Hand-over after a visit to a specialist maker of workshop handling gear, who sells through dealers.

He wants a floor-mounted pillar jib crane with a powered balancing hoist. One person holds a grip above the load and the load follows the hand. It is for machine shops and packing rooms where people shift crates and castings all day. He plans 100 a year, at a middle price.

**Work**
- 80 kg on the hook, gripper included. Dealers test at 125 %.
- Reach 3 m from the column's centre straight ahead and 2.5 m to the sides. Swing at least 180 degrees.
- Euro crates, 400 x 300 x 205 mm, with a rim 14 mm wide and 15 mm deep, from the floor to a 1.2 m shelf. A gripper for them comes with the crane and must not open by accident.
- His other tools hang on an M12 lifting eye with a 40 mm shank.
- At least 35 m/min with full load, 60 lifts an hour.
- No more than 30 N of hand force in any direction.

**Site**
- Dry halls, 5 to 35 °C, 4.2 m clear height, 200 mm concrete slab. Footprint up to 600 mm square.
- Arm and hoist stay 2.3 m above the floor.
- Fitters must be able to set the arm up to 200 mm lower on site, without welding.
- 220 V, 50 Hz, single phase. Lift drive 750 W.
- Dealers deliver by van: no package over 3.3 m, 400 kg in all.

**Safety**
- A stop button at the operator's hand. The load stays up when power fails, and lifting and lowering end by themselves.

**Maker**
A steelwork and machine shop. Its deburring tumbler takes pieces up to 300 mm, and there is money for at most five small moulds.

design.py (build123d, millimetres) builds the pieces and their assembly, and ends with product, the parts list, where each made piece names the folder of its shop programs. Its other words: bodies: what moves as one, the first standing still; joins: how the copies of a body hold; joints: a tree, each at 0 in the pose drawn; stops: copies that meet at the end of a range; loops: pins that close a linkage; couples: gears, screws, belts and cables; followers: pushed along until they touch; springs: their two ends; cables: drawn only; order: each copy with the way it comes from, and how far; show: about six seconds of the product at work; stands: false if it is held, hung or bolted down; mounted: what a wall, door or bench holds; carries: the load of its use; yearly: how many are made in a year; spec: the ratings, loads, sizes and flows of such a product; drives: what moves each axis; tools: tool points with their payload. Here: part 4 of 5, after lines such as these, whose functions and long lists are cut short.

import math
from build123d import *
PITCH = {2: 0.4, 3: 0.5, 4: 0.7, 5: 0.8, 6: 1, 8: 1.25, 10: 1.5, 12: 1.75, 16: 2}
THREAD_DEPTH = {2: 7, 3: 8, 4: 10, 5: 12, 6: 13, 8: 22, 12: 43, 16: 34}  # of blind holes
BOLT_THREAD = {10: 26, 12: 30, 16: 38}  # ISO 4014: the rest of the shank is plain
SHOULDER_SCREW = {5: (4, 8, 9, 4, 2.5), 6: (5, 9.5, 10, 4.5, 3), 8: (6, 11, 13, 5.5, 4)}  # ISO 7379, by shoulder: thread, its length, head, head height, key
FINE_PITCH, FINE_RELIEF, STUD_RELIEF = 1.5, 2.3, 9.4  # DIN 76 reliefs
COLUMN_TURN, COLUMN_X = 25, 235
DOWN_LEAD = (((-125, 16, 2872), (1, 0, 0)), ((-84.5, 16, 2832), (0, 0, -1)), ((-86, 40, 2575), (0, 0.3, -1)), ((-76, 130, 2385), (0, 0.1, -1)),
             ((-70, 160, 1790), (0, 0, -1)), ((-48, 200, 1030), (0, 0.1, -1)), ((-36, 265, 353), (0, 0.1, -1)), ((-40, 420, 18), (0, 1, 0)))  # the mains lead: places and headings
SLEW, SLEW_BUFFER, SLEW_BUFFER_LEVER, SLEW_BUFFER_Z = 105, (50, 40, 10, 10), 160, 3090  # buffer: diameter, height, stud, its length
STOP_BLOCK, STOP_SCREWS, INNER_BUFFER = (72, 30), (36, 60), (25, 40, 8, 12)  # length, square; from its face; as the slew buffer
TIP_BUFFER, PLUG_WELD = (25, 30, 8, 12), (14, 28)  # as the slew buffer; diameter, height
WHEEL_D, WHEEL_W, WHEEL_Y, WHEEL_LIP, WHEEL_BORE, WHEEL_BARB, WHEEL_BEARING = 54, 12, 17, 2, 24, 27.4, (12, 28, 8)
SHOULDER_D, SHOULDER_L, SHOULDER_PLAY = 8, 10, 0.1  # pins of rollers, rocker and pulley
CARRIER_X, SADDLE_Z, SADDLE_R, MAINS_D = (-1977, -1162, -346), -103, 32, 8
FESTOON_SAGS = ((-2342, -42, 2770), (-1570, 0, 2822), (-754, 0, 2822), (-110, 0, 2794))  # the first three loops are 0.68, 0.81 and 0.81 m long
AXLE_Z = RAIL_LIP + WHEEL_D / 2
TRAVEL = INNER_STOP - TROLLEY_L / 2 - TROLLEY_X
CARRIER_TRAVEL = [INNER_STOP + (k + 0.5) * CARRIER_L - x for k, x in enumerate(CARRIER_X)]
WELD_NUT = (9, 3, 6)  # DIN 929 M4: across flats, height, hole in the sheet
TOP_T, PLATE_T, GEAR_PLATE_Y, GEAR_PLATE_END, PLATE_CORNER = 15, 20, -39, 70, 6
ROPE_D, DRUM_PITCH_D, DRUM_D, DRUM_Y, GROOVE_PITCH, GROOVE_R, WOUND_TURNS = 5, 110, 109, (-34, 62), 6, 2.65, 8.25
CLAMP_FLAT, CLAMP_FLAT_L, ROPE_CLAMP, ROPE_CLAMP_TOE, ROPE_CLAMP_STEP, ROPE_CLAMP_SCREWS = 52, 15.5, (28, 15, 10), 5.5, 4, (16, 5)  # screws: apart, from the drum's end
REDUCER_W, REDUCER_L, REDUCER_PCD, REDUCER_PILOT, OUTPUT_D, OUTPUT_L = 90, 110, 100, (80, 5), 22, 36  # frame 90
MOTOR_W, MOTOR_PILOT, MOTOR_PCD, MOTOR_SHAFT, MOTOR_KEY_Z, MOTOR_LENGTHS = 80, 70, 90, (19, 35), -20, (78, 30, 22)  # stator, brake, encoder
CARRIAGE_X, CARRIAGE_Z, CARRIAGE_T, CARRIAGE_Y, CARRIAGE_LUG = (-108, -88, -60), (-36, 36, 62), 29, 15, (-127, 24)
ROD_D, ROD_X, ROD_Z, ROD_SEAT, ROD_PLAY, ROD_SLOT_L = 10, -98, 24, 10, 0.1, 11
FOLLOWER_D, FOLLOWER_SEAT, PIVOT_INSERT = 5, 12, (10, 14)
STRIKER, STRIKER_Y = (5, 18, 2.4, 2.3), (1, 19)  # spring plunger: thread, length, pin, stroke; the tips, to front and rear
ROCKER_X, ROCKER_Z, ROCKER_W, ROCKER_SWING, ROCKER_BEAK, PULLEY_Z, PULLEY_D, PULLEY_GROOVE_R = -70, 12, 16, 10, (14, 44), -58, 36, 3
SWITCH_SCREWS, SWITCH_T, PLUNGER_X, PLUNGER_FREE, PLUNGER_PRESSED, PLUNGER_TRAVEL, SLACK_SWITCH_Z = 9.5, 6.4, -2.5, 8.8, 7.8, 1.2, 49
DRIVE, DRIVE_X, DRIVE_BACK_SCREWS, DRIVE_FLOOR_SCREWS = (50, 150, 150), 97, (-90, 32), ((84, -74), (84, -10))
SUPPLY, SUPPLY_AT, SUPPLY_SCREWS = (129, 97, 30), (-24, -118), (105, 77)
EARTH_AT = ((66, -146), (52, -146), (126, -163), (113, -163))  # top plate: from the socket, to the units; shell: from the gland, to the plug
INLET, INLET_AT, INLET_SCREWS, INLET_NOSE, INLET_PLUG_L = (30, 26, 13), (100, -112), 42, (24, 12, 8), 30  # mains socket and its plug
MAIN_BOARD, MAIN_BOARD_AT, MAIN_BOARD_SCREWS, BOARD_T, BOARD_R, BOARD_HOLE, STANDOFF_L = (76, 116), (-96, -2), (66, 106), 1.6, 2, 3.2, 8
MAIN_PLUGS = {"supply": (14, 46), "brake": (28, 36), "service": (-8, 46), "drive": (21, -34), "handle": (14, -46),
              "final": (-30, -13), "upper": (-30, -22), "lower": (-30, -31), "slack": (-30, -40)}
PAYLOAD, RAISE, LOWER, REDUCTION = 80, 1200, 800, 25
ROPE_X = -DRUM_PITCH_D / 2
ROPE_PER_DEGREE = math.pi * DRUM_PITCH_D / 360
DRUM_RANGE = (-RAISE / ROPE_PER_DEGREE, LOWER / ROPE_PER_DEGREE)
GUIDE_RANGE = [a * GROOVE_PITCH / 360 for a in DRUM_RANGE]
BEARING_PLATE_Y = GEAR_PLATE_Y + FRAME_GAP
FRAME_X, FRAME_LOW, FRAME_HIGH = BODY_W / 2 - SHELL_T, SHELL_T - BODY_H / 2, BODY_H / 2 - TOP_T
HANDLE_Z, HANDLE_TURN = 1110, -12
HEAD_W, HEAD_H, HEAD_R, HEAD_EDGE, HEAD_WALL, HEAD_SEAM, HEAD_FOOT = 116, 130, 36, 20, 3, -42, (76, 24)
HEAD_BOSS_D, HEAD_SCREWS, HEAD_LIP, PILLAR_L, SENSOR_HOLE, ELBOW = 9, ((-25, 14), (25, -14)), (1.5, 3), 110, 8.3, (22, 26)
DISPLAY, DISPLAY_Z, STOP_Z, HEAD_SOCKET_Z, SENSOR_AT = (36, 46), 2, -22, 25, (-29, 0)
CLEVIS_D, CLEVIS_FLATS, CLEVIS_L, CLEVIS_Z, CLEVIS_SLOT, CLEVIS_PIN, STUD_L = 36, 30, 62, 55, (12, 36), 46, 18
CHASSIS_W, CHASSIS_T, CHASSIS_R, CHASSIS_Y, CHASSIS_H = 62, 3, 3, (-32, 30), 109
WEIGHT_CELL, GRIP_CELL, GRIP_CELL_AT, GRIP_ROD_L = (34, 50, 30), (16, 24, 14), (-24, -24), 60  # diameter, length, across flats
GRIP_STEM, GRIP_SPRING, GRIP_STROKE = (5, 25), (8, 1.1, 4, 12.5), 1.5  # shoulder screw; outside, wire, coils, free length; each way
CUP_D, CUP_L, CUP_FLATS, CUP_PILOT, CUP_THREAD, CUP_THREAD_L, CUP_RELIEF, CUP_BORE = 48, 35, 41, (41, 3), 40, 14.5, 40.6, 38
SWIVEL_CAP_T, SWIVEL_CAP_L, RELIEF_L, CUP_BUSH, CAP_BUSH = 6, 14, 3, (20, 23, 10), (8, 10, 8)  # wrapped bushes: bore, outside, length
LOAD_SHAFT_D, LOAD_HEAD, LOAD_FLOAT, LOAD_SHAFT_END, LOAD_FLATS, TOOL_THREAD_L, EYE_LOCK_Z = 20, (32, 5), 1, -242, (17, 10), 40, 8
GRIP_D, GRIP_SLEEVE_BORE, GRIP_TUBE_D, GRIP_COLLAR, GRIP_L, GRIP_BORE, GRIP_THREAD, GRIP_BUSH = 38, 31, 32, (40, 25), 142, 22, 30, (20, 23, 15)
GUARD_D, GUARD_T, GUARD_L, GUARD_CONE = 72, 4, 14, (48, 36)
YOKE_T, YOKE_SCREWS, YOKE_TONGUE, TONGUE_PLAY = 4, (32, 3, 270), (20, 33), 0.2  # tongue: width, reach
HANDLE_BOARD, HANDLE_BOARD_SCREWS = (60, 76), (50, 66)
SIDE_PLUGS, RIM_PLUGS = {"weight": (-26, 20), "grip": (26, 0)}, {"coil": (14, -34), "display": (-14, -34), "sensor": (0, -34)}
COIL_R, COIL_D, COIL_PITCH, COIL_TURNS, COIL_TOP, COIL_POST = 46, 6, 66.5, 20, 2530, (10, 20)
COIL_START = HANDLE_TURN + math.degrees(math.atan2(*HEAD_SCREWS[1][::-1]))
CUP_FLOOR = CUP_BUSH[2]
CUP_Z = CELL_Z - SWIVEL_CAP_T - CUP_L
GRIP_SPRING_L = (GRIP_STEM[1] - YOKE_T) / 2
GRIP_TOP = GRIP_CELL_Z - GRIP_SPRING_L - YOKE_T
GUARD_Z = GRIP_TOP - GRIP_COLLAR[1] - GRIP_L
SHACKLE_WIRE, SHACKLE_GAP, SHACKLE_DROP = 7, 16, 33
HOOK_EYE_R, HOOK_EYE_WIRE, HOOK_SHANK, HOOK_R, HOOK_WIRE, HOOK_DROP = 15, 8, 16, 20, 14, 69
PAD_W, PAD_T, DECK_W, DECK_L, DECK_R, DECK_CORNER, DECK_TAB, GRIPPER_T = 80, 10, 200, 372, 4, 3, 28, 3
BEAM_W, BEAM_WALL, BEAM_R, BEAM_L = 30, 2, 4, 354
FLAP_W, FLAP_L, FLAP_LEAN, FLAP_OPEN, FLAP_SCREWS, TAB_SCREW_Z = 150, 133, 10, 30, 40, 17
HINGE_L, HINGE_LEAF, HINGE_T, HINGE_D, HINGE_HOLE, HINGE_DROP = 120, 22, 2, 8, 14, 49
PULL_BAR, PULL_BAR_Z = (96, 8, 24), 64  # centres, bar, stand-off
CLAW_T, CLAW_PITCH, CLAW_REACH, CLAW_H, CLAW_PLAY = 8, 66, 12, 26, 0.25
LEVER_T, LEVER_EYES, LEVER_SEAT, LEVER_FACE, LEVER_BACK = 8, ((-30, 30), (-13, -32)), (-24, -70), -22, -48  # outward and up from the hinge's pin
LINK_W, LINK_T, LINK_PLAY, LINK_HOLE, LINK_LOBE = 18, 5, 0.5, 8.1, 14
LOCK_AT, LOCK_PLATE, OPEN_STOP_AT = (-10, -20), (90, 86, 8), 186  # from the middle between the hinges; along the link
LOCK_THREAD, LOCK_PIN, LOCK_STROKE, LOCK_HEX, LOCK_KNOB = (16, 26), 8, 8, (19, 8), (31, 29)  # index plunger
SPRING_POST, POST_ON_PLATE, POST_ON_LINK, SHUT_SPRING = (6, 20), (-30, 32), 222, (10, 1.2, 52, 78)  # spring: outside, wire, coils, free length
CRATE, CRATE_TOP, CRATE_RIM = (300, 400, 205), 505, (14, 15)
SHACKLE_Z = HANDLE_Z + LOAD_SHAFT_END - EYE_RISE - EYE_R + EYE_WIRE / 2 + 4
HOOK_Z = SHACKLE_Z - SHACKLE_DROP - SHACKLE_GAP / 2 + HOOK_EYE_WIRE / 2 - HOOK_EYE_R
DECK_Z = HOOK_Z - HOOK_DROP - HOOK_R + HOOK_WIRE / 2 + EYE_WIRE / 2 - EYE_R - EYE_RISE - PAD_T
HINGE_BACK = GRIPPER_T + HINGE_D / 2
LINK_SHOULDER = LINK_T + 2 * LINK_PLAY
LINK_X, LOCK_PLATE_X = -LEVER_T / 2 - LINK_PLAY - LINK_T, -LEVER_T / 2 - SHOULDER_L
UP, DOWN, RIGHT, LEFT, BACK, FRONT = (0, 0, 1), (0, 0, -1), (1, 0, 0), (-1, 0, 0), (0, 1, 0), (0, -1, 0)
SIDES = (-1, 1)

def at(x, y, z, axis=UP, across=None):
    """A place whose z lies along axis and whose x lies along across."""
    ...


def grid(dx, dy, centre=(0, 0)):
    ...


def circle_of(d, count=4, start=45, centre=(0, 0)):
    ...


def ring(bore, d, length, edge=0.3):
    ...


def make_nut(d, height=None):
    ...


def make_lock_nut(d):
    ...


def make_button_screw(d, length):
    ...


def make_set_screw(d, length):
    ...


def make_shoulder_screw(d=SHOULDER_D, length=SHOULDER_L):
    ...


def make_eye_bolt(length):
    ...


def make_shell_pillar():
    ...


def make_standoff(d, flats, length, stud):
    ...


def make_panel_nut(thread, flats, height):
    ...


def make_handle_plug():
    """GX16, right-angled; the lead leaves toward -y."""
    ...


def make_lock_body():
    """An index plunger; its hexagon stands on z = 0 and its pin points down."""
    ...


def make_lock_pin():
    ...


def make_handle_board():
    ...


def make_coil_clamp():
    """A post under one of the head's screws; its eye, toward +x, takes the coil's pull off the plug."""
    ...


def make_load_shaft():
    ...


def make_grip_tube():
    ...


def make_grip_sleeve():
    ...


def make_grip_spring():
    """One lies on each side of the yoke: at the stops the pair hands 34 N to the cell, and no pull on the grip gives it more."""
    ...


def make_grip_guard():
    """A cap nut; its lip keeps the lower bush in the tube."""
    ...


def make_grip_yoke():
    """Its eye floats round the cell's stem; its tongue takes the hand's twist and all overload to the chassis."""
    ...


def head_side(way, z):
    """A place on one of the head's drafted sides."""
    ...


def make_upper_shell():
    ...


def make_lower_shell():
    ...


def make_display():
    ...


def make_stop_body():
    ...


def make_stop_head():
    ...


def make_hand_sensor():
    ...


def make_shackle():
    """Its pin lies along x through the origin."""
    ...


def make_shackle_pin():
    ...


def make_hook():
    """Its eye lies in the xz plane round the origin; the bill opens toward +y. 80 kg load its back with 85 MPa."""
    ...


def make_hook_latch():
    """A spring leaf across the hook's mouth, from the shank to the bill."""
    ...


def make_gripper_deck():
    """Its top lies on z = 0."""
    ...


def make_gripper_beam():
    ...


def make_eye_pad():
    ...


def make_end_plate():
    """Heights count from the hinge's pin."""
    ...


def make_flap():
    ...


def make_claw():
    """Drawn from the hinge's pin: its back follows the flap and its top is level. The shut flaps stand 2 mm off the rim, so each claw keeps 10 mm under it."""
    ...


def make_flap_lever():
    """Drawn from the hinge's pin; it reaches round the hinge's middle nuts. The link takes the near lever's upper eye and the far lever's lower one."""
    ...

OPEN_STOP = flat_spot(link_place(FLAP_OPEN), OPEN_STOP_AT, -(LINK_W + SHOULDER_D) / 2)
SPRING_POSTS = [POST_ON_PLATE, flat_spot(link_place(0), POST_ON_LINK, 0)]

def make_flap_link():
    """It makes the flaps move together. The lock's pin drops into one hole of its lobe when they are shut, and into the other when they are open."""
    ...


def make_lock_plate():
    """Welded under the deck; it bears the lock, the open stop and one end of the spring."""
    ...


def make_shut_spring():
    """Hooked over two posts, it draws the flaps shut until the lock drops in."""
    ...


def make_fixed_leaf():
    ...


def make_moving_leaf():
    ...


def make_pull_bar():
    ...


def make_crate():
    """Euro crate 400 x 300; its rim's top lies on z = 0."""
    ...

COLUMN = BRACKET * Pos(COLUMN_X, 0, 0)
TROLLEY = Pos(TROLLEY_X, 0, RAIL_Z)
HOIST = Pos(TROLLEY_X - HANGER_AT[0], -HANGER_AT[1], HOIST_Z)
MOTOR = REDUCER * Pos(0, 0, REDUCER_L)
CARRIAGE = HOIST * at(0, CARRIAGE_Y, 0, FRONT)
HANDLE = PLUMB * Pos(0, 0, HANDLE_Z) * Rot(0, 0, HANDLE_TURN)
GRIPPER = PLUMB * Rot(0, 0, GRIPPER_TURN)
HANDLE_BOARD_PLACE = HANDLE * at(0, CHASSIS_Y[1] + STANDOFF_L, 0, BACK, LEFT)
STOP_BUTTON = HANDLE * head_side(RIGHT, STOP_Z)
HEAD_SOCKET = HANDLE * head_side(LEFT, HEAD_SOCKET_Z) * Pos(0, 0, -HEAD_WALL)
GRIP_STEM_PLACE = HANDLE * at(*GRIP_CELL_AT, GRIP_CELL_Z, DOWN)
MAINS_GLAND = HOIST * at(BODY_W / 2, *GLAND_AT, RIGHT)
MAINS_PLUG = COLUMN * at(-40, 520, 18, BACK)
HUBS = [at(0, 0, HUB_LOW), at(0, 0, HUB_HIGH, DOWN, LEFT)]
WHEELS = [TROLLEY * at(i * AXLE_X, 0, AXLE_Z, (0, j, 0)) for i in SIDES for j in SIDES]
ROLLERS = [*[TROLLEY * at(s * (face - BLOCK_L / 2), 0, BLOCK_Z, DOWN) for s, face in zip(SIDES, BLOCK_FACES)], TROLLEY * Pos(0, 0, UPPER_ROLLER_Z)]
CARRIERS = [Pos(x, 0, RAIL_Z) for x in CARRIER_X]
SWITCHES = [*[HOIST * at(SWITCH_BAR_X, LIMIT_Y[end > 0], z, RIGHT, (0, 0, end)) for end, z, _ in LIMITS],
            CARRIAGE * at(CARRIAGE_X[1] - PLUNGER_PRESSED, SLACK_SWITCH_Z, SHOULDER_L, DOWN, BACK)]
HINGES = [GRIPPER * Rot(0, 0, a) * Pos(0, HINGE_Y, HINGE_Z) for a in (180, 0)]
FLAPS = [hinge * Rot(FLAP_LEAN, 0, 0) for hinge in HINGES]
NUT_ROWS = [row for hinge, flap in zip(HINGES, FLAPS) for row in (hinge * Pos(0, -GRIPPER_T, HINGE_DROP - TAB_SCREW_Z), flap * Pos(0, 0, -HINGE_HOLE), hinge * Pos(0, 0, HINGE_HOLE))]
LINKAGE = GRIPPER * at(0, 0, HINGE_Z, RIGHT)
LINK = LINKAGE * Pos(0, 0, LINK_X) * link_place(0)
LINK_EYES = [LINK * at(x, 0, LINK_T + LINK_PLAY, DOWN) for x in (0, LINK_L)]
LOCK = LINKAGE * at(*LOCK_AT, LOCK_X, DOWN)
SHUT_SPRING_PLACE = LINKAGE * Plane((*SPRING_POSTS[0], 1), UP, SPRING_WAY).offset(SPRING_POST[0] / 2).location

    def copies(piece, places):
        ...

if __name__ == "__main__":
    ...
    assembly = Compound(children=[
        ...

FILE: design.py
        HANDLE * Pos(*GRIP_CELL_AT, CLEVIS_Z) * make_button_screw(4, 10),  # Cell screw-1
        GRIP_STEM_PLACE * make_shoulder_screw(*GRIP_STEM),  # Grip stem-1
        *copies(make_grip_spring(), [GRIP_STEM_PLACE * Pos(0, 0, z) for z in (0, GRIP_SPRING_L + YOKE_T)]),  # Grip spring
        HANDLE * Pos(0, 0, GRIP_TOP) * make_grip_yoke(),  # Grip yoke-1
        *copies(make_button_screw(3, 10), [HANDLE * Pos(x, y, GRIP_TOP + YOKE_T) for x, y in circle_of(*YOKE_SCREWS)]),  # Yoke screw
        HANDLE * Pos(0, 0, GUARD_Z) * make_grip_tube(),  # Grip tube-1
        HANDLE * Pos(0, 0, GUARD_Z) * make_grip_sleeve(),  # Grip sleeve-1
        *copies(ring(*GRIP_BUSH), [HANDLE * Pos(0, 0, z) for z in (GUARD_Z - GUARD_L, GRIP_TOP - GRIP_BUSH[2])]),  # Grip bush
        HANDLE * at(0, 0, GUARD_Z, DOWN) * make_grip_guard(),  # Grip guard-1
        HANDLE_BOARD_PLACE * make_handle_board(),  # Handle board-1
        *copies(make_standoff(3, 5.5, STANDOFF_L, 6), [HANDLE_BOARD_PLACE * Pos(x, y, -STANDOFF_L) for x, y in grid(*HANDLE_BOARD_SCREWS)]),  # Handle standoff
        *copies(make_button_screw(3, 6), [HANDLE_BOARD_PLACE * Pos(x, y, BOARD_T) for x, y in grid(*HANDLE_BOARD_SCREWS)]),  # Handle board screw
        HANDLE * make_upper_shell(),  # Upper shell-1
        HANDLE * make_lower_shell(),  # Lower shell-1
        HANDLE * Pos(*HEAD_SCREWS[0], HEAD_H / 2) * make_button_screw(4, 20),  # Head screw-1
        HANDLE * Pos(*HEAD_SCREWS[1], HEAD_H / 2) * Rot(0, 0, COIL_START - HANDLE_TURN) * make_coil_clamp(),  # Coil clamp-1
        HANDLE * Pos(*HEAD_SCREWS[1], HEAD_H / 2 + COIL_POST[1]) * make_button_screw(4, 40),  # Coil clamp screw-1
        *copies(make_shell_pillar(), [HANDLE * at(x, y, CLEVIS_Z - CHASSIS_T, DOWN) for x, y in HEAD_SCREWS]),  # Shell pillar
        *copies(make_button_screw(4, 16), [HANDLE * at(x, y, -HEAD_H / 2, DOWN) for x, y in HEAD_SCREWS]),  # Shell screw
        HANDLE * head_side(FRONT, DISPLAY_Z) * make_display(),  # Display-1
        STOP_BUTTON * make_stop_body(),  # Stop button-1
        STOP_BUTTON * make_stop_head(),  # Stop button head-1
        STOP_BUTTON * at(0, 0, -HEAD_WALL, DOWN) * make_panel_nut(16, 19, 4),  # Stop button nut-1
        HEAD_SOCKET * make_handle_plug(),  # Handle plug-1
        HANDLE * Pos(*SENSOR_AT, -HEAD_H / 2) * make_hand_sensor(),  # Hand sensor-1
        HANDLE * Pos(*SENSOR_AT, HEAD_WALL - HEAD_H / 2) * make_panel_nut(8, 10, 3),  # Hand sensor nut-1

        GRIPPER * Pos(0, 0, HANDLE_Z + LOAD_SHAFT_END) * make_load_shaft(),  # Load shaft-1
        GRIPPER * at(0, 0, HANDLE_Z + LOAD_SHAFT_END, DOWN) * make_eye_bolt(TOOL_THREAD_L),  # Load eye-1
        GRIPPER * at(0, LOAD_SHAFT_D / 2, HANDLE_Z + LOAD_SHAFT_END + EYE_LOCK_Z, BACK) * make_set_screw(4, 4),  # Eye set screw-1
        GRIPPER * at(0, 0, SHACKLE_Z, UP, BACK) * make_shackle(),  # Shackle-1
        GRIPPER * at(0, SHACKLE_GAP / 2 + SHACKLE_WIRE + 0.5, SHACKLE_Z, BACK) * make_shackle_pin(),  # Shackle pin-1
        GRIPPER * Pos(0, 0, HOOK_Z) * make_hook(),  # Hook-1
        GRIPPER * Pos(0, 0, HOOK_Z - HOOK_DROP) * make_hook_latch(),  # Hook latch-1
        GRIPPER * Pos(0, 0, DECK_Z + PAD_T) * make_eye_bolt(20.5),  # Gripper eye-1
        GRIPPER * at(0, 0, DECK_Z - GRIPPER_T, DOWN) * make_nut(12, 6),  # Gripper eye nut-1
        GRIPPER * Pos(0, 0, DECK_Z) * make_eye_pad(),  # Eye pad-1
        GRIPPER * Pos(0, 0, DECK_Z) * make_gripper_deck(),  # Gripper deck-1
        *copies(make_gripper_beam(), [GRIPPER * at(s * (DECK_W - BEAM_W) / 2, BEAM_L / 2, DECK_Z - GRIPPER_T - BEAM_W / 2, FRONT) for s in SIDES]),  # Gripper beam
        *copies(make_end_plate(), [p * at(0, -HINGE_D / 2, 0, FRONT) for p in HINGES]),  # End plate
        *copies(make_button_screw(5, 14), [p * at(k * FLAP_SCREWS, -HINGE_D / 2, HINGE_DROP - TAB_SCREW_Z, BACK) for p in HINGES for k in (-1, 0, 1)]),  # End plate screw
        *copies(make_fixed_leaf(), HINGES),  # Fixed leaf
        *copies(make_button_screw(5, 12), [p * at(k * FLAP_SCREWS, HINGE_T - HINGE_D / 2, HINGE_HOLE, BACK) for p in HINGES for k in (-1, 0, 1)]),  # Leaf screw
        *copies(make_moving_leaf(), FLAPS),  # Moving leaf
        *copies(make_button_screw(5, 12), [p * at(k * FLAP_SCREWS, HINGE_T - HINGE_D / 2, -HINGE_HOLE, BACK) for p in FLAPS for k in (-1, 0, 1)]),  # Flap screw
        *copies(make_flap(), [p * at(0, -HINGE_D / 2, 0, FRONT) for p in FLAPS]),  # Flap
        *copies(make_lock_nut(5), [p * at(k * FLAP_SCREWS, -HINGE_BACK, 0, FRONT) for p in NUT_ROWS for k in (-1, 0, 1)]),  # Gripper nut
        *copies(make_claw(), [p * at(k * CLAW_PITCH - CLAW_T / 2, 0, 0, RIGHT) for p in HINGES for k in (-1, 0, 1)]),  # Claw
        *copies(make_pull_bar(), [p * at(0, -HINGE_D / 2, -PULL_BAR_Z, BACK) for p in FLAPS]),  # Pull bar
        *copies(make_button_screw(4, 10), [p * at(s * PULL_BAR[0] / 2, -HINGE_BACK, -PULL_BAR_Z, FRONT) for p in FLAPS for s in SIDES]),  # Pull bar screw
        *copies(make_flap_lever(), [p * at(-LEVER_T / 2, 0, 0, RIGHT) for p in HINGES]),  # Flap lever
        LINK * make_flap_link(),  # Flap link-1
        *copies(make_shoulder_screw(SHOULDER_D, LINK_SHOULDER), LINK_EYES),  # Link screw
        LINKAGE * Pos(0, 0, LOCK_PLATE_X - LOCK_PLATE[2]) * make_lock_plate(),  # Lock plate-1
        LINKAGE * Pos(*OPEN_STOP, LOCK_PLATE_X) * make_shoulder_screw(),  # Open stop-1
        LOCK * make_lock_body(),  # Lock body-1
        LOCK * make_lock_pin(),  # Lock pin-1
        LINKAGE * at(*LOCK_AT, LOCK_PLATE_X - LOCK_PLATE[2], DOWN) * make_panel_nut(LOCK_THREAD[0], 24, 8),  # Lock nut-1
        *copies(make_shoulder_screw(*SPRING_POST), [LINKAGE * Pos(*place, x) for place, x in zip(SPRING_POSTS, (LOCK_PLATE_X, LINK_X + LINK_T))]),  # Spring post
        SHUT_SPRING_PLACE * make_shut_spring(),  # Shut spring-1
        GRIPPER * Pos(0, 0, CRATE_TOP) * make_crate(),  # Crate-1
    ])


# ---------------------------------------------------------------- product

def spot(place, *xyz):
    return [round(v, 3) for v in (place * Pos(*xyz or (0, 0, 0))).position]


def heading(place, way=UP):
    return [round(v, 6) for v in (place * Pos(*way)).position - place.position]


def first(*names):
    return [f"{name}-1" for name in names]


def nth(k, *names):
    return [f"{name}-{k}" for name in names]


def many(name, last, start=1):
    return [f"{name}-{k}" for k in range(start, last + 1)]


def thread(male, d, start, end, pitch=None):
    """Between two points, or two heights on the piece's z axis."""
    start, end = [list(p) if isinstance(p, tuple) else [0, 0, p] for p in (start, end)]
    return {"male": male, "d": d, "pitch": pitch or PITCH[d], "from": start, "to": end}


def made(material, finish, *names, **more):
    return {name: {"folder": name.lower().replace(" ", "_"), "material": material, "finish": finish, **more} for name in names}


def unit(bought, material, finish, grams, *threads, **more):
    return {"bought": bought, "material": material, "finish": finish, "grams": grams, **({"threads": list(threads)} if threads else {}), **more}


def standard(finish, names):
    return {name: {"bought": bought, "finish": finish} for bought, group in names.items() for name in group.split(", ")}


def plain_bolt(d, length, grams):
    """For a pin: eyes and walls bear on its shank."""
    return unit(f"hexagon bolt ISO 4014 M{d} x {length}, 8.8, with a plain shank", "steel 8.8", ZINC, grams, thread(True, d, BOLT_THREAD[d] - length, -length))


def shoulder_screw(d, length, grams, material="alloy steel 12.9", finish="blackened steel"):
    stud, stud_l = SHOULDER_SCREW[d][:2]
    return unit(f"shoulder screw {d} x {length:g}, M{stud}, {material}", material, finish, grams, thread(True, stud, 0, -stud_l))


def wrapped_bush(bore, d, length, grams):
    return unit(f"wrapped composite bush {bore} x {d} x {length}", "mild steel strip with sintered bronze and PTFE lining", "tin-plated steel", grams)


S235, S355, C45, CRMO, DC01 = "mild steel S235", "structural steel S355", "steel C45", "alloy steel 42CrMo4", "steel DC01"
ALUMINIUM, STAINLESS, ACETAL = "aluminium 6061-T6", "stainless steel 304", "acetal (POM)"
GREY, DARK, BLUE, ZINC, BLACK = "#8e8d90 paint", "#4d4e52 paint", "#2f78c4", "zinc steel", "blackened steel"
MOTOR_NAME = "AC servo motor 80 frame, 220 V 750 W 4.2 A, 2.39 N m, 3000 rpm, with 24 V 3.2 N m spring-applied brake and absolute encoder"
REDUCER_NAME = "planetary reducer PLF90, 25:1, 125 N m, keyed hub for a 19 mm shaft"
CARRIER_NAME = "festoon cable carrier with saddle, for a light-crane rail with a 32 mm slot"
PIVOT_NAME = "spherical plain bearing GE30ET-2RS, 30 x 47 x 22"
SWITCH_NAME = "pin-plunger microswitch SS-01-F, 0.5 N, gold contacts 0.1 A 30 V, solder tags"
STOP_NAME = "short-body emergency stop switch, 16 mm, 30 mm mushroom, latching, 2 NC, 24 V 1 A"
HOOK_NAME = "forged alloy-steel eye hook, grade 80, with safety latch, on an 8 mm D shackle, 250 kg"
LOCK_NAME = "index plunger M16x1.5, pin 8, travel 8, no rest position"
HINGE_NAME = "heavy stainless hinge 120 x 44 x 2, 3 screws a leaf"

PIECES = {
    **made(S235, GREY, "Base plate", "Base gusset", "Lower column", "Upper column", "Splice flange", "Splice rib", "Column cap", "Bracket prop"),
    **made(S355, GREY, "Clamp plate"),
    **made(S235, GREY, "Spine", "Hinge ear", "Ear gusset", "Buffer wing", "Buffer pad",
           "Upright", "Cheek", "Root roof", "Root gusset", "Root lug", "Brace", "Brace end", "Brace foot", "Foot lug", "Foot plug"),
    **made(S355, GREY, "Pivot hub"),
    **made(S235, ZINC, "Crush sleeve", "Stop block", "Slot bar", "Trolley plate", "Trolley block", "Handle chassis", "Grip yoke"),
    **made(DC01, DARK, "Housing shell", "Hatch"),
    **made(C45, BLACK, "Pivot spacer", "Axle", "Axle spacer", "Drum", "Drum shaft", "Drum spacer", "Rope clamp"),
    **made(CRMO, ZINC, "Hanger post", "Pivot pin", "Load shaft"),
    **made(CRMO, ZINC, "Clevis", threads=[thread(True, 12, -RELIEF_L, -STUD_L)]),
    **made(CRMO, BLACK, "Swivel cap", threads=[thread(True, CUP_THREAD, -CUP_PILOT[1] - RELIEF_L, -SWIVEL_CAP_L, FINE_PITCH), thread(True, 12, SWIVEL_CAP_T + RELIEF_L, SWIVEL_CAP_T + STUD_L)]),
    **made(CRMO, BLACK, "Swivel cup", threads=[thread(False, CUP_THREAD, CUP_L - CUP_PILOT[1], CUP_L - CUP_THREAD_L, FINE_PITCH)]),
    **made("hardened shaft steel", "ground steel", "Guide rod"),
    **made("spring steel", "bright steel", "Slack spring", "Grip spring"),
    **made("phosphor bronze", "bronze", "Follower pin"),
    **made("aluminium 6063-T6", "aluminium", "Rail"),
    **made("aluminium 5052-H32", "aluminium", "Rail cap"),
    **made(ALUMINIUM, "aluminium", "Gear plate", "Bearing plate", "Switch bar", "Slack rocker"),
    **made(ALUMINIUM, DARK, "Top plate"),
    **made(ALUMINIUM, f"{BLUE} paint", "Rope outlet"),
    **made(ALUMINIUM, "black anodised aluminium", "Grip tube", threads=[thread(True, GRIP_THREAD, -RELIEF_L, -GUARD_L, FINE_PITCH)]),
    **made(ALUMINIUM, "black anodised aluminium", "Grip guard", threads=[thread(False, GRIP_THREAD, 0, GUARD_L - RELIEF_L, FINE_PITCH)]),
    **made(ACETAL, "white plastic", "Wheel", "Guide roller", "Upper roller", "Guide carriage", "Guide pulley", "Drum shroud"),
    **made(ACETAL, "black plastic", "Rope bush"),
    **made("ABS V0", f"{BLUE} plastic", "Front cover", "Rear cap"),
    **made("PC-ABS", f"{BLUE} plastic", "Upper shell", "Lower shell"),
    **made("rubber NBR", "black rubber", "Rail buffer", "Grip sleeve"),
    **made(STAINLESS, "stainless steel", "Gripper deck", "Gripper beam", "Eye pad", "End plate", "Flap", "Claw", "Flap lever", "Flap link", "Lock plate", "Shut spring"),
    **made("FR4", "green plastic", "Main board", "Handle board"),

    **standard(ZINC, {
        "ISO7089 M16": "Anchor washer", "ISO4032 M16": "Anchor nut, Brace lock nut", "ISO7089 M12": "Cheek washer, End stop washer", "ISO4035 M12": "Gripper eye nut",
        "ISO4017 M10x25": "Foot screw", "ISO4017 M12x90": "End stop bolt", "ISO4017 M12x110": "Cheek bolt",
        "ISO7040 M10": "Clevis nut", "ISO7040 M12": "Rail nut, Brace tip nut", "ISO7040 M16": "Brace root nut, Hanger nut",
        "ISO7380 M3x6": "Main board screw, Handle board screw", "ISO7380 M3x10": "Yoke screw", "ISO7380 M4x6": "Earth screw", "ISO7380 M4x10": "Filter screw, Socket screw, Resistor screw, Cell screw",
        "ISO7380 M5x16": "Outlet screw", "ISO7380 M5x12": "Rail cap screw", "ISO7380 M5x30": "Bar screw, Drive screw", "ISO4762 M8x20": "Pin screw"}),
    **standard(BLACK, {
        "ISO4017 M12x40": "Splice bolt", "ISO7089 M12": "Splice washer", "ISO4032 M12": "Splice nut", "ISO4017 M16x220": "Clamp bolt", "ISO7089 M16": "Clamp washer", "ISO7040 M16": "Clamp nut",
        "ISO4762 M2x12": "Switch screw", "ISO4762 M3x10": "Supply screw", "ISO4762 M5x20": "Rope clamp screw", "ISO4762 M5x30": "Shroud screw", "ISO4762 M6x20": "Motor screw", "ISO4762 M6x25": "Reducer screw",
        "ISO4762 M8x25": "Post screw, Frame screw, Stop block screw", "ISO7380 M4x12": "Cover screw, Hatch screw", "ISO7380 M4x16": "Shell screw", "ISO7380 M4x20": "Head screw",
        "ISO7380 M4x40": "Coil clamp screw", "ISO7380 M5x10": "Floor screw", "ISO4026 M4x4": "Eye set screw, Cup set screw"}),
    **standard("stainless steel", {"ISO7380 M4x10": "Pull bar screw", "ISO7380 M5x12": "Leaf screw, Flap screw", "ISO7380 M5x14": "End plate screw", "ISO7040 M5": "Gripper nut",
                                   "ISO4035 M16x1.5": "Lock nut"}),
    **standard("ground steel", {"BEARING 6001": "Wheel bearing inner ring, Wheel bearing outer ring"}),

    "Anchor stud": unit("resin anchor stud M16 x 190, 8.8; the 50 mm above the floor", "steel 8.8", ZINC, 79, thread(True, 16, 0, 50)),  # its other 140 mm are bonded in the slab
    "Cable tie": unit("cable tie 7.6 x 750, nylon, 540 N", "PA66", "white plastic", 9, flexible=True),
    "Tie mount": unit("self-adhesive cable tie mount 30 x 30", "PA66", "white plastic", 2.5),
    "Mains plug": unit("three-pin mains plug GB 2099, 250 V 16 A, moulded on", "PVC", "black plastic", 50),
    "Slew buffer": unit("rubber buffer 50 x 40, 55 Shore A, with one M10 x 10 stud", "rubber NR", "grey rubber", 130, thread(True, SLEW_BUFFER[2], 0, -SLEW_BUFFER[3])),

    # The 17 J of trolley and hoist at 1 m/s squeeze it 17 mm, with 2.6 kN
    "Inner buffer": unit("polyurethane buffer 25 x 40, 70 Shore A, with one M8 x 12 stud", "polyurethane rubber", "black rubber", 35, thread(True, INNER_BUFFER[2], 0, -INNER_BUFFER[3])),
    "Tip buffer": unit("polyurethane buffer 25 x 30, 70 Shore A, with one M8 x 12 stud", "polyurethane rubber", "black rubber", 30, thread(True, TIP_BUFFER[2], 0, -TIP_BUFFER[3])),
    "Brace tip bolt": plain_bolt(12, 80, 87),
    "Brace root bolt": plain_bolt(16, 70, 148),
    "Hanger bolt": plain_bolt(16, 65, 140),  # with 80 N m it draws the trolley's plates onto the hanger post's flats
    "Clevis bolt": plain_bolt(10, 50, 42),
    "Pivot bearing inner ring": unit(PIVOT_NAME, "bearing steel 100Cr6", "ground steel", 80),
    "Pivot bearing outer ring": unit(PIVOT_NAME, "bearing steel 100Cr6", BLACK, 75),
    "Slew thrust bearing": unit("axial ball bearing 51105 (25 x 42 x 11)", "bearing steel 100Cr6", "ground steel", 37),
    "Slew thrust race": unit("axial ball bearing 51105 (25 x 42 x 11)", "bearing steel 100Cr6", "ground steel", 23),
    "Swivel thrust bearing": unit("axial ball bearing 51104 (20 x 35 x 10)", "bearing steel 100Cr6", "ground steel", 24),
    "Swivel thrust race": unit("axial ball bearing 51104 (20 x 35 x 10)", "bearing steel 100Cr6", "ground steel", 15),
    "Drum bearing inner ring": unit("ball bearing 6008-2RS, 40 x 68 x 15", "bearing steel 100Cr6", "ground steel", 65),
    "Drum bearing outer ring": unit("ball bearing 6008-2RS, 40 x 68 x 15", "bearing steel 100Cr6", "ground steel", 125),
    "Grease nipple": unit("grease nipple M8, DIN 71412 A, straight", "steel", ZINC, 4.4, thread(True, 8, 0, -5.5)),
    "Drag screw": unit("brass-tipped socket set screw M8 x 20, with locking patch", "steel 45H", BLACK, 5.4, thread(True, 8, 0, -18)),
    "Levelling bolt": unit("swing bolt DIN 444 M16 x 400, 8.8", "steel 8.8", ZINC, 690, thread(True, 16, -300, -400)),
    "Carrier": unit(CARRIER_NAME, "PA6", "black plastic", 150),
    "Carrier saddle": unit(CARRIER_NAME, "PA6", "#d8492a plastic", 35),
    "Saddle knob": unit(CARRIER_NAME, "PA6", "black plastic", 8),
    "Circlip": unit("shaft circlip DIN 471 12 x 1, groove 11.5 x 1.1", "spring steel", BLACK, 0.5),
    **{name: shoulder_screw(SHOULDER_D, SHOULDER_L, 11) for name in ("Roller screw", "Rocker screw")},
    "Grip stem": shoulder_screw(*GRIP_STEM, 6.3),
    "Link screw": shoulder_screw(SHOULDER_D, LINK_SHOULDER, 9.6),
    "Open stop": shoulder_screw(SHOULDER_D, SHOULDER_L, 11, STAINLESS, "stainless steel"),
    "Spring post": shoulder_screw(*SPRING_POST, 8.3, STAINLESS, "stainless steel"),
    "Lock body": unit(LOCK_NAME, "steel", ZINC, 45, thread(True, LOCK_THREAD[0], -1, -LOCK_THREAD[1], FINE_PITCH)),
    "Lock pin": unit(LOCK_NAME, "hardened steel pin with a PA6 knob", "black plastic", 35),
    "Grip bush": wrapped_bush(*GRIP_BUSH, 11.4),
    "Cup bush": wrapped_bush(*CUP_BUSH, 7.6),
    "Cap bush": wrapped_bush(*CAP_BUSH, 1.7),
    "Pivot insert": unit("steel threaded insert M6, outside M10 x 14, with locking patch", "steel", ZINC, 5, thread(True, 10, 0, PIVOT_INSERT[1]), thread(False, 6, 0, PIVOT_INSERT[1])),
    "Striker": unit("spring plunger M5 x 18, pin, socket, steel, 5 to 18 N, with locking patch", "steel", BLACK, 1.9, thread(True, 5, STRIKER[3], STRIKER[3] + STRIKER[1])),
    "Weld nut": unit("hexagon weld nut DIN 929 M4", "mild steel", DARK, 1.3, thread(False, 4, -0.5, WELD_NUT[1])),
    "Reducer housing": unit(REDUCER_NAME, "steel", "black paint", 2100, *[thread(False, 6, (x, y, 0), (x, y, 14)) for x, y in circle_of(REDUCER_PCD)],
                            *[thread(False, 6, (x, y, REDUCER_L), (x, y, REDUCER_L - 14)) for x, y in circle_of(MOTOR_PCD)]),
    "Reducer output": unit(REDUCER_NAME, "steel", "ground steel", 1300),
    "Reducer input": unit(REDUCER_NAME, "steel", "ground steel", 500),
    "Motor stator": unit(MOTOR_NAME, "aluminium, steel and copper", "black paint", 1700),
    "Motor rotor": unit(MOTOR_NAME, "steel", "ground steel", 850),
    "Motor brake": unit(MOTOR_NAME, "steel", "black paint", 700),
    "Motor encoder": unit(MOTOR_NAME, "PBT", "black plastic", 150),
    **{name: unit("parallel key DIN6885 A 6 x 6 x 25, steel C45", C45, "bright steel", 6.7) for name in ("Output key", "Motor key")},
    "Drum key": unit("parallel key DIN6885 A 12 x 8 x 50, steel C45", C45, "bright steel", 36),
    "Microswitch": unit(SWITCH_NAME, "PBT", "black plastic", 1.7),
    "Switch plunger": unit(SWITCH_NAME, "PBT", "red plastic", 0.02),
    "Servo drive": unit("AC servo drive 220 V 750 W, 5.5 A, 17 A peak, RS-485, two-channel safe torque off, 24 V limit inputs, 2 A brake relay", "aluminium and PC", "dark grey plastic", 1200,
                        *[thread(False, 5, (0, 0, z - FRAME_LOW), (0, -12, z - FRAME_LOW)) for z in DRIVE_BACK_SCREWS],
                        *[thread(False, 5, (x - DRIVE_X, y - BEARING_PLATE_Y, 0), (x - DRIVE_X, y - BEARING_PLATE_Y, 12)) for x, y in DRIVE_FLOOR_SCREWS]),
    "Power supply": unit("enclosed power supply 24 V 108 W, 4.5 A, 129 x 97 x 30", "aluminium", "aluminium", 340, *[thread(False, 3, (x, y, 0), (x, y, 3)) for x, y in grid(*SUPPLY_SCREWS)]),
    "Mains filter": unit("mains filter 250 V 10 A with a 10 A slow fuse in the live core", "steel", "nickel", 240),
    "Mains socket": unit("keyed three-pole socket 250 V 16 A, earth leading, screw terminals", "PA66", "black plastic", 16),
    "Mains connector": unit("keyed three-pole cable connector 250 V 16 A, shrouded, with latch and screw terminals", "PA66", "black plastic", 18),
    "Braking resistor": unit("aluminium-clad braking resistor 50 ohm 100 W with thermal cut-out", "aluminium", "aluminium", 170),
    "Earth tag": unit("earth ring terminal M4 for 1.5 mm2, crimped", "copper", "tin", 0.8),
    **{name: unit("brass board pillar M3 x 8 with a 6 mm stud", "brass", "brass", 1.8, thread(True, 3, 0, -6), thread(False, 3, STANDOFF_L, STANDOFF_L - 6))
       for name in ("Main standoff", "Handle standoff")},
    "Grip rod": unit("male-female hexagon standoff M4 x 60 + 8, 7 across flats, steel", "steel", ZINC, 20, thread(True, 4, 0, -8), thread(False, 4, GRIP_ROD_L, GRIP_ROD_L - 8)),
    "Shell pillar": unit("aluminium hexagon pillar M4 x 110, tapped at both ends", "aluminium", "aluminium", 12, thread(False, 4, 0, THREAD_DEPTH[4]), thread(False, 4, PILLAR_L, PILLAR_L - THREAD_DEPTH[4])),
    "Mains gland": unit("nylon cable gland M16 x 1.5 for 5 to 10 mm", "PA66", "black plastic", 7, thread(True, 16, 0, -8, FINE_PITCH)),
    "Mains gland nut": unit("gland lock nut M16 x 1.5, nylon", "PA66", "black plastic", 1.3, thread(False, 16, 0, 5, FINE_PITCH)),
    "Panel socket": unit("GX aviation connector, 16 mm panel socket, 8 pins, 125 V, 5 A", "zinc alloy", "nickel", 12, thread(True, 16, 0, 11.5, 1)),
    "Socket nut": unit("thin panel nut M16x1, hexagon 19, 2 thick, brass", "brass", "nickel", 1.4, thread(False, 16, 0, 2, 1)),
    "Coil plug": unit("GX aviation plug GX16-8, 8 contacts, 7 mm cable, 200 V, 5 A", "zinc alloy", "nickel", 24, thread(False, 16, 4.5, 11.5, 1)),
    "Handle plug": unit("GX aviation plug GX16-8, right-angled, 8 contacts, 7 mm cable, 200 V, 5 A", "zinc alloy", "nickel", 30, thread(False, 16, 5.5, 11.5, 1)),
    "Coil clamp": unit("nylon stand-off cable clamp for 6 mm cable, 20 high, M4", "PA66", "black plastic", 2.7),
    "Coiled cable": unit("PUR spiral cable 8 x 0.25 mm2, 6 mm, coil 98 across, 0.15 to 2.4 m", "TPU", "black rubber", 330, flexible=True),
    "Rope eye": unit("thimble DIN 6899 and swaged ferrule, the end of the 5 mm 19 x 7 wire rope", "steel", ZINC, 35),
    "Weight cell": unit("in-line tension load cell 200 kg, M12, 2 mV/V, 5 V", "stainless steel 17-4PH", "stainless steel", 300,
                        thread(False, 12, 0, STUD_L + 2), thread(False, 12, WEIGHT_CELL[1], WEIGHT_CELL[1] - STUD_L - 2)),
    "Grip cell": unit("in-line load cell 10 kg, M4, 2 mV/V, 5 V", "stainless steel 17-4PH", "stainless steel", 30, thread(False, 4, 0, 9), thread(False, 4, GRIP_CELL[1], GRIP_CELL[1] - 9)),
    "Display": unit("serial touch display 1.8 inch, 5 V 0.4 W, with self-adhesive bezel", "PC", "#e6dfa8 plastic", 22),
    "Stop button": unit(STOP_NAME, "PA66", "black plastic", 9, thread(True, 16, 0, -10, 1)),
    "Stop button head": unit(STOP_NAME, "PA66", "#d9344a plastic", 7),
    "Stop button nut": unit("panel nut M16x1, hexagon 19, 4 thick, nylon", "PA66", "black plastic", 0.6, thread(False, 16, 0, 4, 1)),
    "Hand sensor": unit("diffuse photoelectric sensor M8 x 20, 24 V, NPN, 100 mm with background suppression", "brass", "nickel", 8, thread(True, 8, 0, 20, 1)),
    "Hand sensor nut": unit("thin panel nut M8x1, hexagon 10, 3 thick, brass", "brass", "nickel", 0.9, thread(False, 8, 0, 3, 1)),
    "Load eye": unit("long-shank lifting eye M12 x 40, DIN 580 pattern, 340 kg", "forged steel C15E", ZINC, 180, thread(True, 12, 0, -TOOL_THREAD_L)),
    "Gripper eye": unit("eye bolt DIN580 M12, 340 kg, steel C15E, zinc-plated", "forged steel C15E", ZINC, 163, thread(True, 12, 0, -20.5)),
    "Shackle": unit(HOOK_NAME, CRMO, ZINC, 50, thread(False, 8, (0.5 - SHACKLE_GAP / 2, 0, 0), (-SHACKLE_GAP / 2 - SHACKLE_WIRE - 0.5, 0, 0))),
    "Shackle pin": unit("screw pin M8 of the D shackle", CRMO, ZINC, 19, thread(True, 8, -SHACKLE_GAP - SHACKLE_WIRE + 1, -SHACKLE_GAP - 2 * SHACKLE_WIRE - 1)),
    "Hook": unit(HOOK_NAME, CRMO, ZINC, 200),
    "Hook latch": unit(HOOK_NAME, "stainless spring steel 301", "stainless steel", 0.5, flexible=True),
    "Fixed leaf": unit(HINGE_NAME, STAINLESS, "stainless steel", 64),
    "Moving leaf": unit(HINGE_NAME, STAINLESS, "stainless steel", 46),
    "Pull bar": unit("stainless bow handle 96 x 8, M4, on round feet", STAINLESS, "stainless steel", 55, *[thread(False, 4, (s * PULL_BAR[0] / 2, 0, 0), (s * PULL_BAR[0] / 2, 0, 10)) for s in SIDES]),
    "Crate": unit("Euro crate 400 x 300", "PP", "#33339a plastic", 1400, prop=True),
}

SWITCH_JOBS = ("upper limit", "lower limit", "final limit", "slack switch")
CARRIER_PARTS = ("Carrier", "Carrier saddle", "Saddle knob")
FLAP_PARTS = [nth(k, "Flap", "Flap lever", "Link screw", "Moving leaf", "Pull bar") + many("Claw", 3 * k, 3 * k - 2) + many("Flap screw", 3 * k, 3 * k - 2) + many("Pull bar screw", 2 * k, 2 * k - 1)
              + many("Gripper nut", 9 * k - 3, 9 * k - 5) for k in (1, 2)]
BODIES = {
    "column": ["Base plate-1"],
    "arm": first("Upright", "Slew thrust bearing", "Grease nipple", "Drag screw", "Root roof", "Root gusset", "Rail", "Rail cap", "End stop bolt", "Foot plug", "Brace foot", "Brace", "Brace end",
                 "Brace lock nut", "Levelling bolt", "Brace tip bolt", "Brace tip nut", "Brace root bolt", "Brace root nut", "Rail buffer", "Stop block", "Inner buffer")
    + many("Crush sleeve", 3) + many("Rail nut", 3)
    + [c for name in ("Pivot hub", "Pivot bearing outer ring", "Cheek", "Root lug", "Rail cap screw", "Cheek bolt", "Cheek washer", "Foot lug", "Foot screw",
                      "Slot bar", "Stop block screw", "End stop washer") for c in many(name, 2)],
    **{f"carrier {k}": nth(k, *CARRIER_PARTS) for k in (1, 2, 3)},
    "hoist": first("Hanger bolt", "Hanger nut", "Tip buffer", "Hanger post", "Top plate", "Gear plate", "Bearing plate", "Reducer housing", "Motor stator", "Motor brake",
                   "Motor encoder", "Switch bar", "Servo drive", "Power supply", "Mains filter", "Braking resistor", "Main board", "Housing shell", "Rope outlet",
                   "Rope bush", "Mains gland", "Mains gland nut", "Coil plug", "Front cover", "Rear cap", "Coiled cable", "Drum shroud", "Hatch", "Mains socket", "Mains connector")
    + [c for name in ("Trolley plate", "Axle", "Drum bearing outer ring", "Guide rod", "Drive screw", "Filter screw", "Socket screw",
                      "Resistor screw", "Panel socket", "Socket nut") for c in many(name, 2)]
    + [c for name in ("Trolley block", "Roller screw", "Microswitch", "Shroud screw") for c in many(name, 3)]
    + [c for name in ("Axle spacer", "Wheel bearing inner ring", "Circlip", "Post screw", "Reducer screw", "Motor screw", "Bar screw", "Supply screw", "Main standoff", "Hatch screw",
                      "Main board screw", "Floor screw", "Outlet screw", "Earth tag", "Earth screw", "Weld nut") for c in many(name, 4)]
    + many("Switch screw", 6) + many("Frame screw", 6) + many("Cover screw", 8),
    **{f"wheel {k}": nth(k, "Wheel", "Wheel bearing outer ring") for k in (1, 2, 3, 4)},
    **{f"roller {k}": nth(k, "Guide roller") for k in (1, 2)},
    "roller 3": ["Upper roller-1"],
    "drum": first("Drum", "Drum shaft", "Drum key", "Output key", "Reducer output", "Rope clamp") + many("Drum spacer", 2) + many("Drum bearing inner ring", 2) + many("Rope clamp screw", 2),
    "rotor": first("Motor rotor", "Reducer input", "Motor key"),
    "guide": first("Guide carriage", "Follower pin", "Pivot insert", "Rocker screw", "Slack spring") + many("Striker", 3) + ["Microswitch-4"] + many("Switch screw", 8, 7),
    **{name: [f"Switch plunger-{k}"] for k, name in enumerate(SWITCH_JOBS, 1)},
    "rocker": ["Slack rocker-1", "Rocker screw-2"],
    "pulley": ["Guide pulley-1"],
    "handle": first("Clevis", "Rope eye", "Clevis bolt", "Clevis nut", "Handle chassis", "Weight cell", "Swivel cap", "Swivel cup", "Cap bush", "Cup bush", "Swivel thrust bearing", "Grip rod",
                    "Grip cell", "Cell screw", "Grip stem", "Handle board", "Upper shell", "Lower shell", "Display", "Stop button", "Stop button nut", "Handle plug", "Head screw", "Coil clamp",
                    "Coil clamp screw", "Hand sensor", "Hand sensor nut", "Cup set screw") + nth(3, "Panel socket", "Socket nut") + many("Handle standoff", 4) + many("Handle board screw", 4)
    + [c for name in ("Grip spring", "Shell pillar", "Shell screw") for c in many(name, 2)],
    "grip": first("Grip tube", "Grip sleeve", "Grip guard", "Grip yoke") + many("Grip bush", 2) + many("Yoke screw", 3),
    "stop button": ["Stop button head-1"],
    "gripper": first("Load shaft", "Swivel thrust race", "Load eye", "Eye set screw", "Shackle", "Shackle pin", "Hook", "Hook latch", "Gripper eye", "Gripper eye nut", "Eye pad", "Gripper deck",
                     "Lock plate", "Lock body", "Lock nut", "Open stop", "Spring post", "Shut spring")
    + many("Gripper beam", 2) + many("End plate", 2) + many("Fixed leaf", 2) + many("End plate screw", 6) + many("Leaf screw", 6)
    + [c for c in many("Gripper nut", 18) if c not in FLAP_PARTS[0] + FLAP_PARTS[1]],
    "lock": ["Lock pin-1"],
    "link": ["Flap link-1", "Spring post-2"],
    "crate": ["Crate-1"],
    "flap 1": FLAP_PARTS[0],
    "flap 2": FLAP_PARTS[1],
}


def joined(how, these, those):
    return [[a, b, how] for a in these for b in those]


JOINS = [
    *joined("weld", ["Lower column-1"], ["Base plate-1", "Splice flange-1"]),
    *joined("weld", many("Base gusset", 8), first("Base plate", "Lower column")),
    *joined("weld", many("Splice rib", 8), first("Splice flange", "Lower column")),
    *joined("weld", ["Upper column-1"], ["Splice flange-2", "Column cap-1"]),  # the cap's corner weld fills the ledge and takes in the tube's sawn edge
    *joined("weld", many("Splice rib", 16, 9), ["Splice flange-2", "Upper column-1"]),
    *joined("weld", many("Bracket prop", 2), ["Splice flange-2"]),
    *joined("weld", many("Clamp plate", 2) + many("Hinge ear", 2) + many("Buffer wing", 2), ["Spine-1"]),
    *[[*nth(k, "Buffer pad", "Buffer wing"), "weld"] for k in (1, 2)],
    *[[*nth(k, "Hinge ear", "Clamp plate"), "weld"] for k in (1, 2)],
    *joined("weld", many("Ear gusset", 2), nth(2, "Hinge ear", "Clamp plate")),
    *joined("weld", many("Pivot hub", 2) + many("Cheek", 2) + many("Root lug", 2) + first("Root roof", "Root gusset"), ["Upright-1"]),
    *joined("weld", many("Cheek", 2) + ["Root gusset-1"], ["Root roof-1"]),
    *joined("weld", many("Foot lug", 2) + ["Foot plug-1"], ["Brace foot-1"]),
    *joined("weld", many("Weld nut", 4), ["Housing shell-1"]),
    ["Brace end-1", "Brace-1", "weld"],
    *joined("weld", many("Trolley block", 3), many("Trolley plate", 2)),
    *joined("weld", many("Gripper beam", 2) + first("Eye pad", "Lock plate"), ["Gripper deck-1"]),
    *joined("weld", many("Claw", 3) + ["Flap lever-1"], ["Flap-1"]),
    *joined("weld", many("Claw", 6, 4) + ["Flap lever-2"], ["Flap-2"]),
    *[[*nth(k, "Pivot bearing outer ring", "Pivot hub"), "press"] for k in (1, 2)],
    ["Rail buffer-1", "Crush sleeve-1", "press"],
    *[[*nth(k, "Wheel bearing outer ring", "Wheel"), "snap"] for k in (1, 2, 3, 4)],
    *[[f"Circlip-{k}", f"Axle-{(k + 1) // 2}", "snap"] for k in (1, 2, 3, 4)],
    *joined("press", many("Drum bearing inner ring", 2), ["Drum shaft-1"]),
    ["Follower pin-1", "Guide carriage-1", "press"],  # the drum's groove keeps it in
    *joined("press", many("Grip bush", 2) + ["Grip sleeve-1"], ["Grip tube-1"]),
    ["Cup bush-1", "Swivel cup-1", "press"],
    ["Cap bush-1", "Swivel cap-1", "press"],
    ["Mains connector-1", "Mains socket-1", "snap"],
    ["Coiled cable-1", "Coil plug-1", "solder"],
    ["Cable tie-1", "Upper column-1", "tie"],
    *joined("glue", many("Tie mount", 2), ["Upper column-1"]),
    *joined("glue", many("Tie mount", 4, 3), ["Lower column-1"]),
    ["Display-1", "Upper shell-1", "glue"],
    # Threadlocker, on the threads that carry the load or a turning part
    *joined("glue", first("Clevis", "Swivel cap"), ["Weight cell-1"]),
    *[[*nth(k, "Roller screw", "Trolley block"), "glue"] for k in (1, 2, 3)],
    *[[*nth(k, "Link screw", "Flap lever"), "glue"] for k in (1, 2)],
    ["Rocker screw-1", "Pivot insert-1", "glue"],
    ["Rocker screw-2", "Slack rocker-1", "glue"],
    ["Rope eye-1", "Clevis bolt-1", "linked"],
    ["Shackle pin-1", "Load eye-1", "linked"],
    ["Hook-1", "Shackle-1", "linked"],
    ["Gripper eye-1", "Hook-1", "linked"],
]


def hinge(name, on, place, axis=UP, moves=None, **more):
    return {"name": name, "type": "hinge", "on": on, "moves": moves or name, "at": spot(place), "axis": heading(place, axis), **more}


def slide(name, on, place, axis, low, high, **more):
    return {**hinge(name, on, place, axis, **more), "type": "slide", "range": [low, high]}


JOINTS = [
    hinge("slew", "column", HUBS[0], moves="arm", range=[COLUMN_TURN - SLEW, COLUMN_TURN + SLEW]),
    slide("trolley", "arm", TROLLEY * Pos(0, 0, AXLE_Z), RIGHT, 0, TRAVEL, moves="hoist"),
    *[slide(f"carrier {k}", "arm", p * Pos(0, 0, AXLE_Z), RIGHT, 0, run) for k, (p, run) in enumerate(zip(CARRIERS, CARRIER_TRAVEL), 1)],
    *[hinge(f"wheel {k}", "hoist", p * Pos(0, 0, WHEEL_Y + WHEEL_W / 2)) for k, p in enumerate(WHEELS, 1)],
    *[hinge(f"roller {k}", "hoist", p * Pos(0, 0, SHOULDER_L / 2)) for k, p in enumerate(ROLLERS, 1)],
    hinge("drum", "hoist", HOIST, FRONT, range=list(DRUM_RANGE)),
    hinge("rotor", "hoist", MOTOR),
    slide("guide", "hoist", HOIST * Pos(ROD_X, 0, 0), BACK, *GUIDE_RANGE),
    hinge("rocker", "guide", CARRIAGE * Pos(ROCKER_X, ROCKER_Z, SHOULDER_L / 2), range=[0, ROCKER_SWING], holds_by="load"),
    hinge("pulley", "rocker", CARRIAGE * Pos(ROCKER_X, PULLEY_Z, CARRIAGE_Y)),
    *[slide(name, on, p * Pos(PLUNGER_X, PLUNGER_FREE, SWITCH_T / 2), FRONT, 0, PLUNGER_TRAVEL) for name, on, p in zip(SWITCH_JOBS, ("hoist", "hoist", "hoist", "guide"), SWITCHES)],
    # From the upper limit to the lower one. What hangs on the hook meets a level floor first, and the slack switch ends the lowering there.
    {"name": "lift", "type": "cord", "on": "guide", "moves": "handle", "at": spot(HOIST, ROPE_X, 0, 0), "axis": list(DOWN), "range": [-RAISE, LOWER]},
    slide("stop button", "handle", STOP_BUTTON, DOWN, 0, 4),
    slide("grip", "handle", HANDLE * Pos(0, 0, GRIP_TOP), UP, -GRIP_STROKE, GRIP_STROKE),
    hinge("swivel", "handle", HANDLE * Pos(0, 0, CUP_Z + CUP_FLOOR), moves="gripper"),
    # With the lock's knob drawn, a pull at either bar opens both flaps; the claws are clear of the rim at 8 degrees. Let go, the knob holds them open.
    slide("lock", "gripper", LOCK, UP, 0, LOCK_STROKE),
    hinge("flap 1", "gripper", HINGES[0], RIGHT, range=[0, FLAP_OPEN], after={"lock": LOCK_STROKE}, holds_by=first("Lock pin", "Flap link")),
    hinge("link", "flap 1", LINK * Pos(0, 0, LINK_T / 2)),
    hinge("flap 2", "gripper", HINGES[1], RIGHT),
    slide("crate", "gripper", GRIPPER * Pos(0, 0, CRATE_TOP), DOWN, 0, CRATE_TOP - CRATE[2], loose=True, after={"lock": LOCK_STROKE, "flap 1": FLAP_OPEN}),
]
STOPS = [
    {"joint": "slew", "at": COLUMN_TURN - SLEW, "between": nth(2, "Cheek", "Slew buffer")},
    {"joint": "slew", "at": COLUMN_TURN + SLEW, "between": first("Cheek", "Slew buffer")},
    {"joint": "trolley", "at": 0, "between": first("Tip buffer", "Rail buffer")},
    {"joint": "trolley", "at": TRAVEL, "between": ["Trolley block-2", "Inner buffer-1"]},
    *[{"joint": "grip", "at": s * GRIP_STROKE, "between": first("Grip yoke", "Handle chassis")} for s in SIDES],
    *[{"joint": "rocker", "at": a, "between": first("Slack rocker", "Guide carriage")} for a in (0, ROCKER_SWING)],
    {"joint": "flap 1", "at": 0, "between": first("Flap", "End plate")},
    {"joint": "flap 1", "at": FLAP_OPEN, "between": first("Flap link", "Open stop")},
]
COUPLES = [
    {"follows": "rotor", "drive": "drum", "ratio": REDUCTION, "between": first("Reducer input", "Reducer output"), "unit": True},
    {"follows": "lift", "drive": "drum", "ratio": ROPE_PER_DEGREE, "drum": "Drum-1"},
    {"follows": "guide", "drive": "drum", "ratio": GROOVE_PITCH / 360, "between": first("Follower pin", "Drum")},
    *[{"follows": f"carrier {k}", "drive": "trolley", "ratio": run / TRAVEL, "cable": True} for k, run in enumerate(CARRIER_TRAVEL, 1)],
]


def route(d, body, place, *corners):
    """Straight runs between the corners, with bends of a good three diameters."""
    corners = [Vector(c) for c in corners]
    ways = [(b - a).normalized() for a, b in zip(corners, corners[1:])]
    points = [(corners[0], ways[0])]
    for corner, come, go in zip(corners[1:], ways, ways[1:]):
        back = 3.3 * d * math.tan(math.radians(come.get_angle(go)) / 2)
        points += [(corner - come * back, come), (corner + go * back, go)]
    return [[body, spot(place, *p), heading(place, w)] for p, w in points + [(corners[-1], ways[-1])]]


def cable(d, colour, through):
    return {"d": d, "finish": f"{colour} rubber", "through": through}


def in_hoist(d, colour, *corners):
    return cable(d, colour, route(d, "hoist", HOIST, *corners))


def from_main_plug(name, y):
    """Out of a plug of the main board, square to the board, as far as y."""
    x, z = [a + b for a, b in zip(MAIN_BOARD_AT, MAIN_PLUGS[name])]
    return (x, GEAR_PLATE_Y - PLATE_T - STANDOFF_L - BOARD_T, z), (x, y, z)


def to_handle_plug(name, d, colour, *corners):
    """Into a side of the board, or up into its lower edge at the shell's rim."""
    (u, v), (x, _, z) = {**SIDE_PLUGS, **RIM_PLUGS}[name], corners[-1]
    y = CHASSIS_Y[1] + STANDOFF_L + BOARD_T + 2
    return cable(d, colour, route(d, "handle", HANDLE, *corners, (-u, y, z) if name in RIM_PLUGS else (x, y, v), (-u, y, v)))


def supply_terminal(k):
    """Its screw, and a corner under it."""
    x, y = SUPPLY_AT[0] + SUPPLY[0] / 2 - 8, SUPPLY_AT[1] + 40.5 - 9.5 * k
    return (x, y, FRAME_HIGH - SUPPLY[2] + 7.5), (x, y, FRAME_HIGH - SUPPLY[2] - 6)


def from_earth(k, y):
    """Out of an earth tag's barrel, as far as y."""
    z = FRAME_HIGH - 2.6 if k < 2 else FRAME_LOW + WELD_NUT[1] + 2.6
    return (EARTH_AT[k][0], EARTH_AT[k][1] + 17, z), (EARTH_AT[k][0], y, z)


def from_inlet(pole, y):
    """Out of the back of the mains socket or, toward the front, of its connector, as far as y; the poles are earth -1, neutral 0 and live 1."""
    x, z = INLET_AT[0] + 9 * pole, FRAME_HIGH - INLET[2] / 2
    return (x, INLET_AT[1] + INLET[1] / 2 if y > INLET_AT[1] else INLET_AT[1] - INLET[1] / 2 - INLET_PLUG_L, z), (x, y, z)


def wound_rope():
    """From its clamp on top of the drum to the place where it leaves."""
    points = [["drum", spot(HOIST, ROPE_CLAMP[0] / 2, WOUND_TURNS * GROOVE_PITCH, DRUM_PITCH_D / 2 - 0.5), list(LEFT)]]
    for k in range(round(8 * WOUND_TURNS), -1, -1):
        place = HOIST * Pos(0, k * GROOVE_PITCH / 8, 0) * Rot(0, 45 * k, 0)
        points.append(["drum", spot(place, ROPE_X, 0, 0), heading(place, (0, -GROOVE_PITCH / (math.pi * DRUM_PITCH_D), -1))])
    return points


def mains_lead():
    points = [["hoist", spot(MAINS_GLAND, 0, 0, z), list(RIGHT)] for z in (-10, 26)]
    for k, (carrier, sag) in enumerate(zip(CARRIERS, FESTOON_SAGS), 1):
        points.append([f"carrier {k}", list(sag), list(RIGHT)])
        for a in (-50, 0, 50):
            place = carrier * Pos(0, 0, SADDLE_Z) * Rot(0, a, 0)
            points.append([f"carrier {k}", spot(place, 0, 0, SADDLE_R + MAINS_D / 2 + 0.2), heading(place, RIGHT)])
    points.append(["arm", list(FESTOON_SAGS[-1]), list(RIGHT)])
    return points + [["column", spot(COLUMN, *p), heading(COLUMN, w)] for p, w in DOWN_LEAD] + [["column", spot(MAINS_PLUG), heading(MAINS_PLUG)]]


def put(what, way=None, travel=60, place=Location(), **more):
    step = {"put": [what] if isinstance(what, str) else what, **more}
    return {**step, "from": heading(place, way), "travel": travel} if way else step


def group(name, steps, *way, **more):
    """Built aside, then brought as one."""
    return [{"group": name, "steps": steps}, put(f"@{name}", *way, **more)]


def switch_steps(k):
    return [put(nth(k, "Microswitch", "Switch plunger"), UP, 20, SWITCHES[k - 1]), put(many("Switch screw", 2 * k, 2 * k - 1), UP, 20, SWITCHES[k - 1])]


def wheel_steps(k, place):
    wheel = [put(f"Wheel-{k}"), put(nth(k, "Wheel bearing inner ring", "Wheel bearing outer ring"), UP, 20, place)]
    return [put(f"Axle spacer-{k}", UP, 25, place), *group(f"wheel {k}", wheel, UP, 25, place), put(f"Circlip-{k}", UP, 10, place)]


def flap_steps(k, place, leaning):
    """The nuts behind the lever are slipped in from the side."""
    three = lambda name: many(name, 3 * k, 3 * k - 2)
    nuts = [many("Gripper nut", last, last - 2) for last in (9 * k - 6, 9 * k - 3, 9 * k)]
    sideways = lambda frame: [heading(frame, move) for move in ((0, -7.2, 0), (15, 0, 0))]
    flap = [put(f"Flap-{k}"), put(three("Claw") + [f"Flap lever-{k}"], FRONT, 60, leaning), put(f"Pull bar-{k}", BACK, 30, leaning), put(many("Pull bar screw", 2 * k, 2 * k - 1), FRONT, 20, leaning),
            put(nth(k, "Moving leaf", "Fixed leaf"), BACK, 20, leaning), put(three("Flap screw"), BACK, 20, leaning), put(nuts[1], path=sideways(leaning))]
    return [put(f"End plate-{k}", BACK, 20, place), put(three("End plate screw"), BACK, 20, place), put(nuts[0], FRONT, 20, place),
            *group(f"flap {k}", flap, path=[heading(place, move) for move in ((0, 0, -45), (0, 70, 0))]), put(three("Leaf screw"), BACK, 20, place), put(nuts[2], path=sideways(place))]


def work_flaps(angle):
    return [{"move": {"lock": LOCK_STROKE}, "seconds": 0.15}, {"move": {"flap 1": angle}, "seconds": 0.3}, {"move": {"lock": 0}, "seconds": 0.15}]
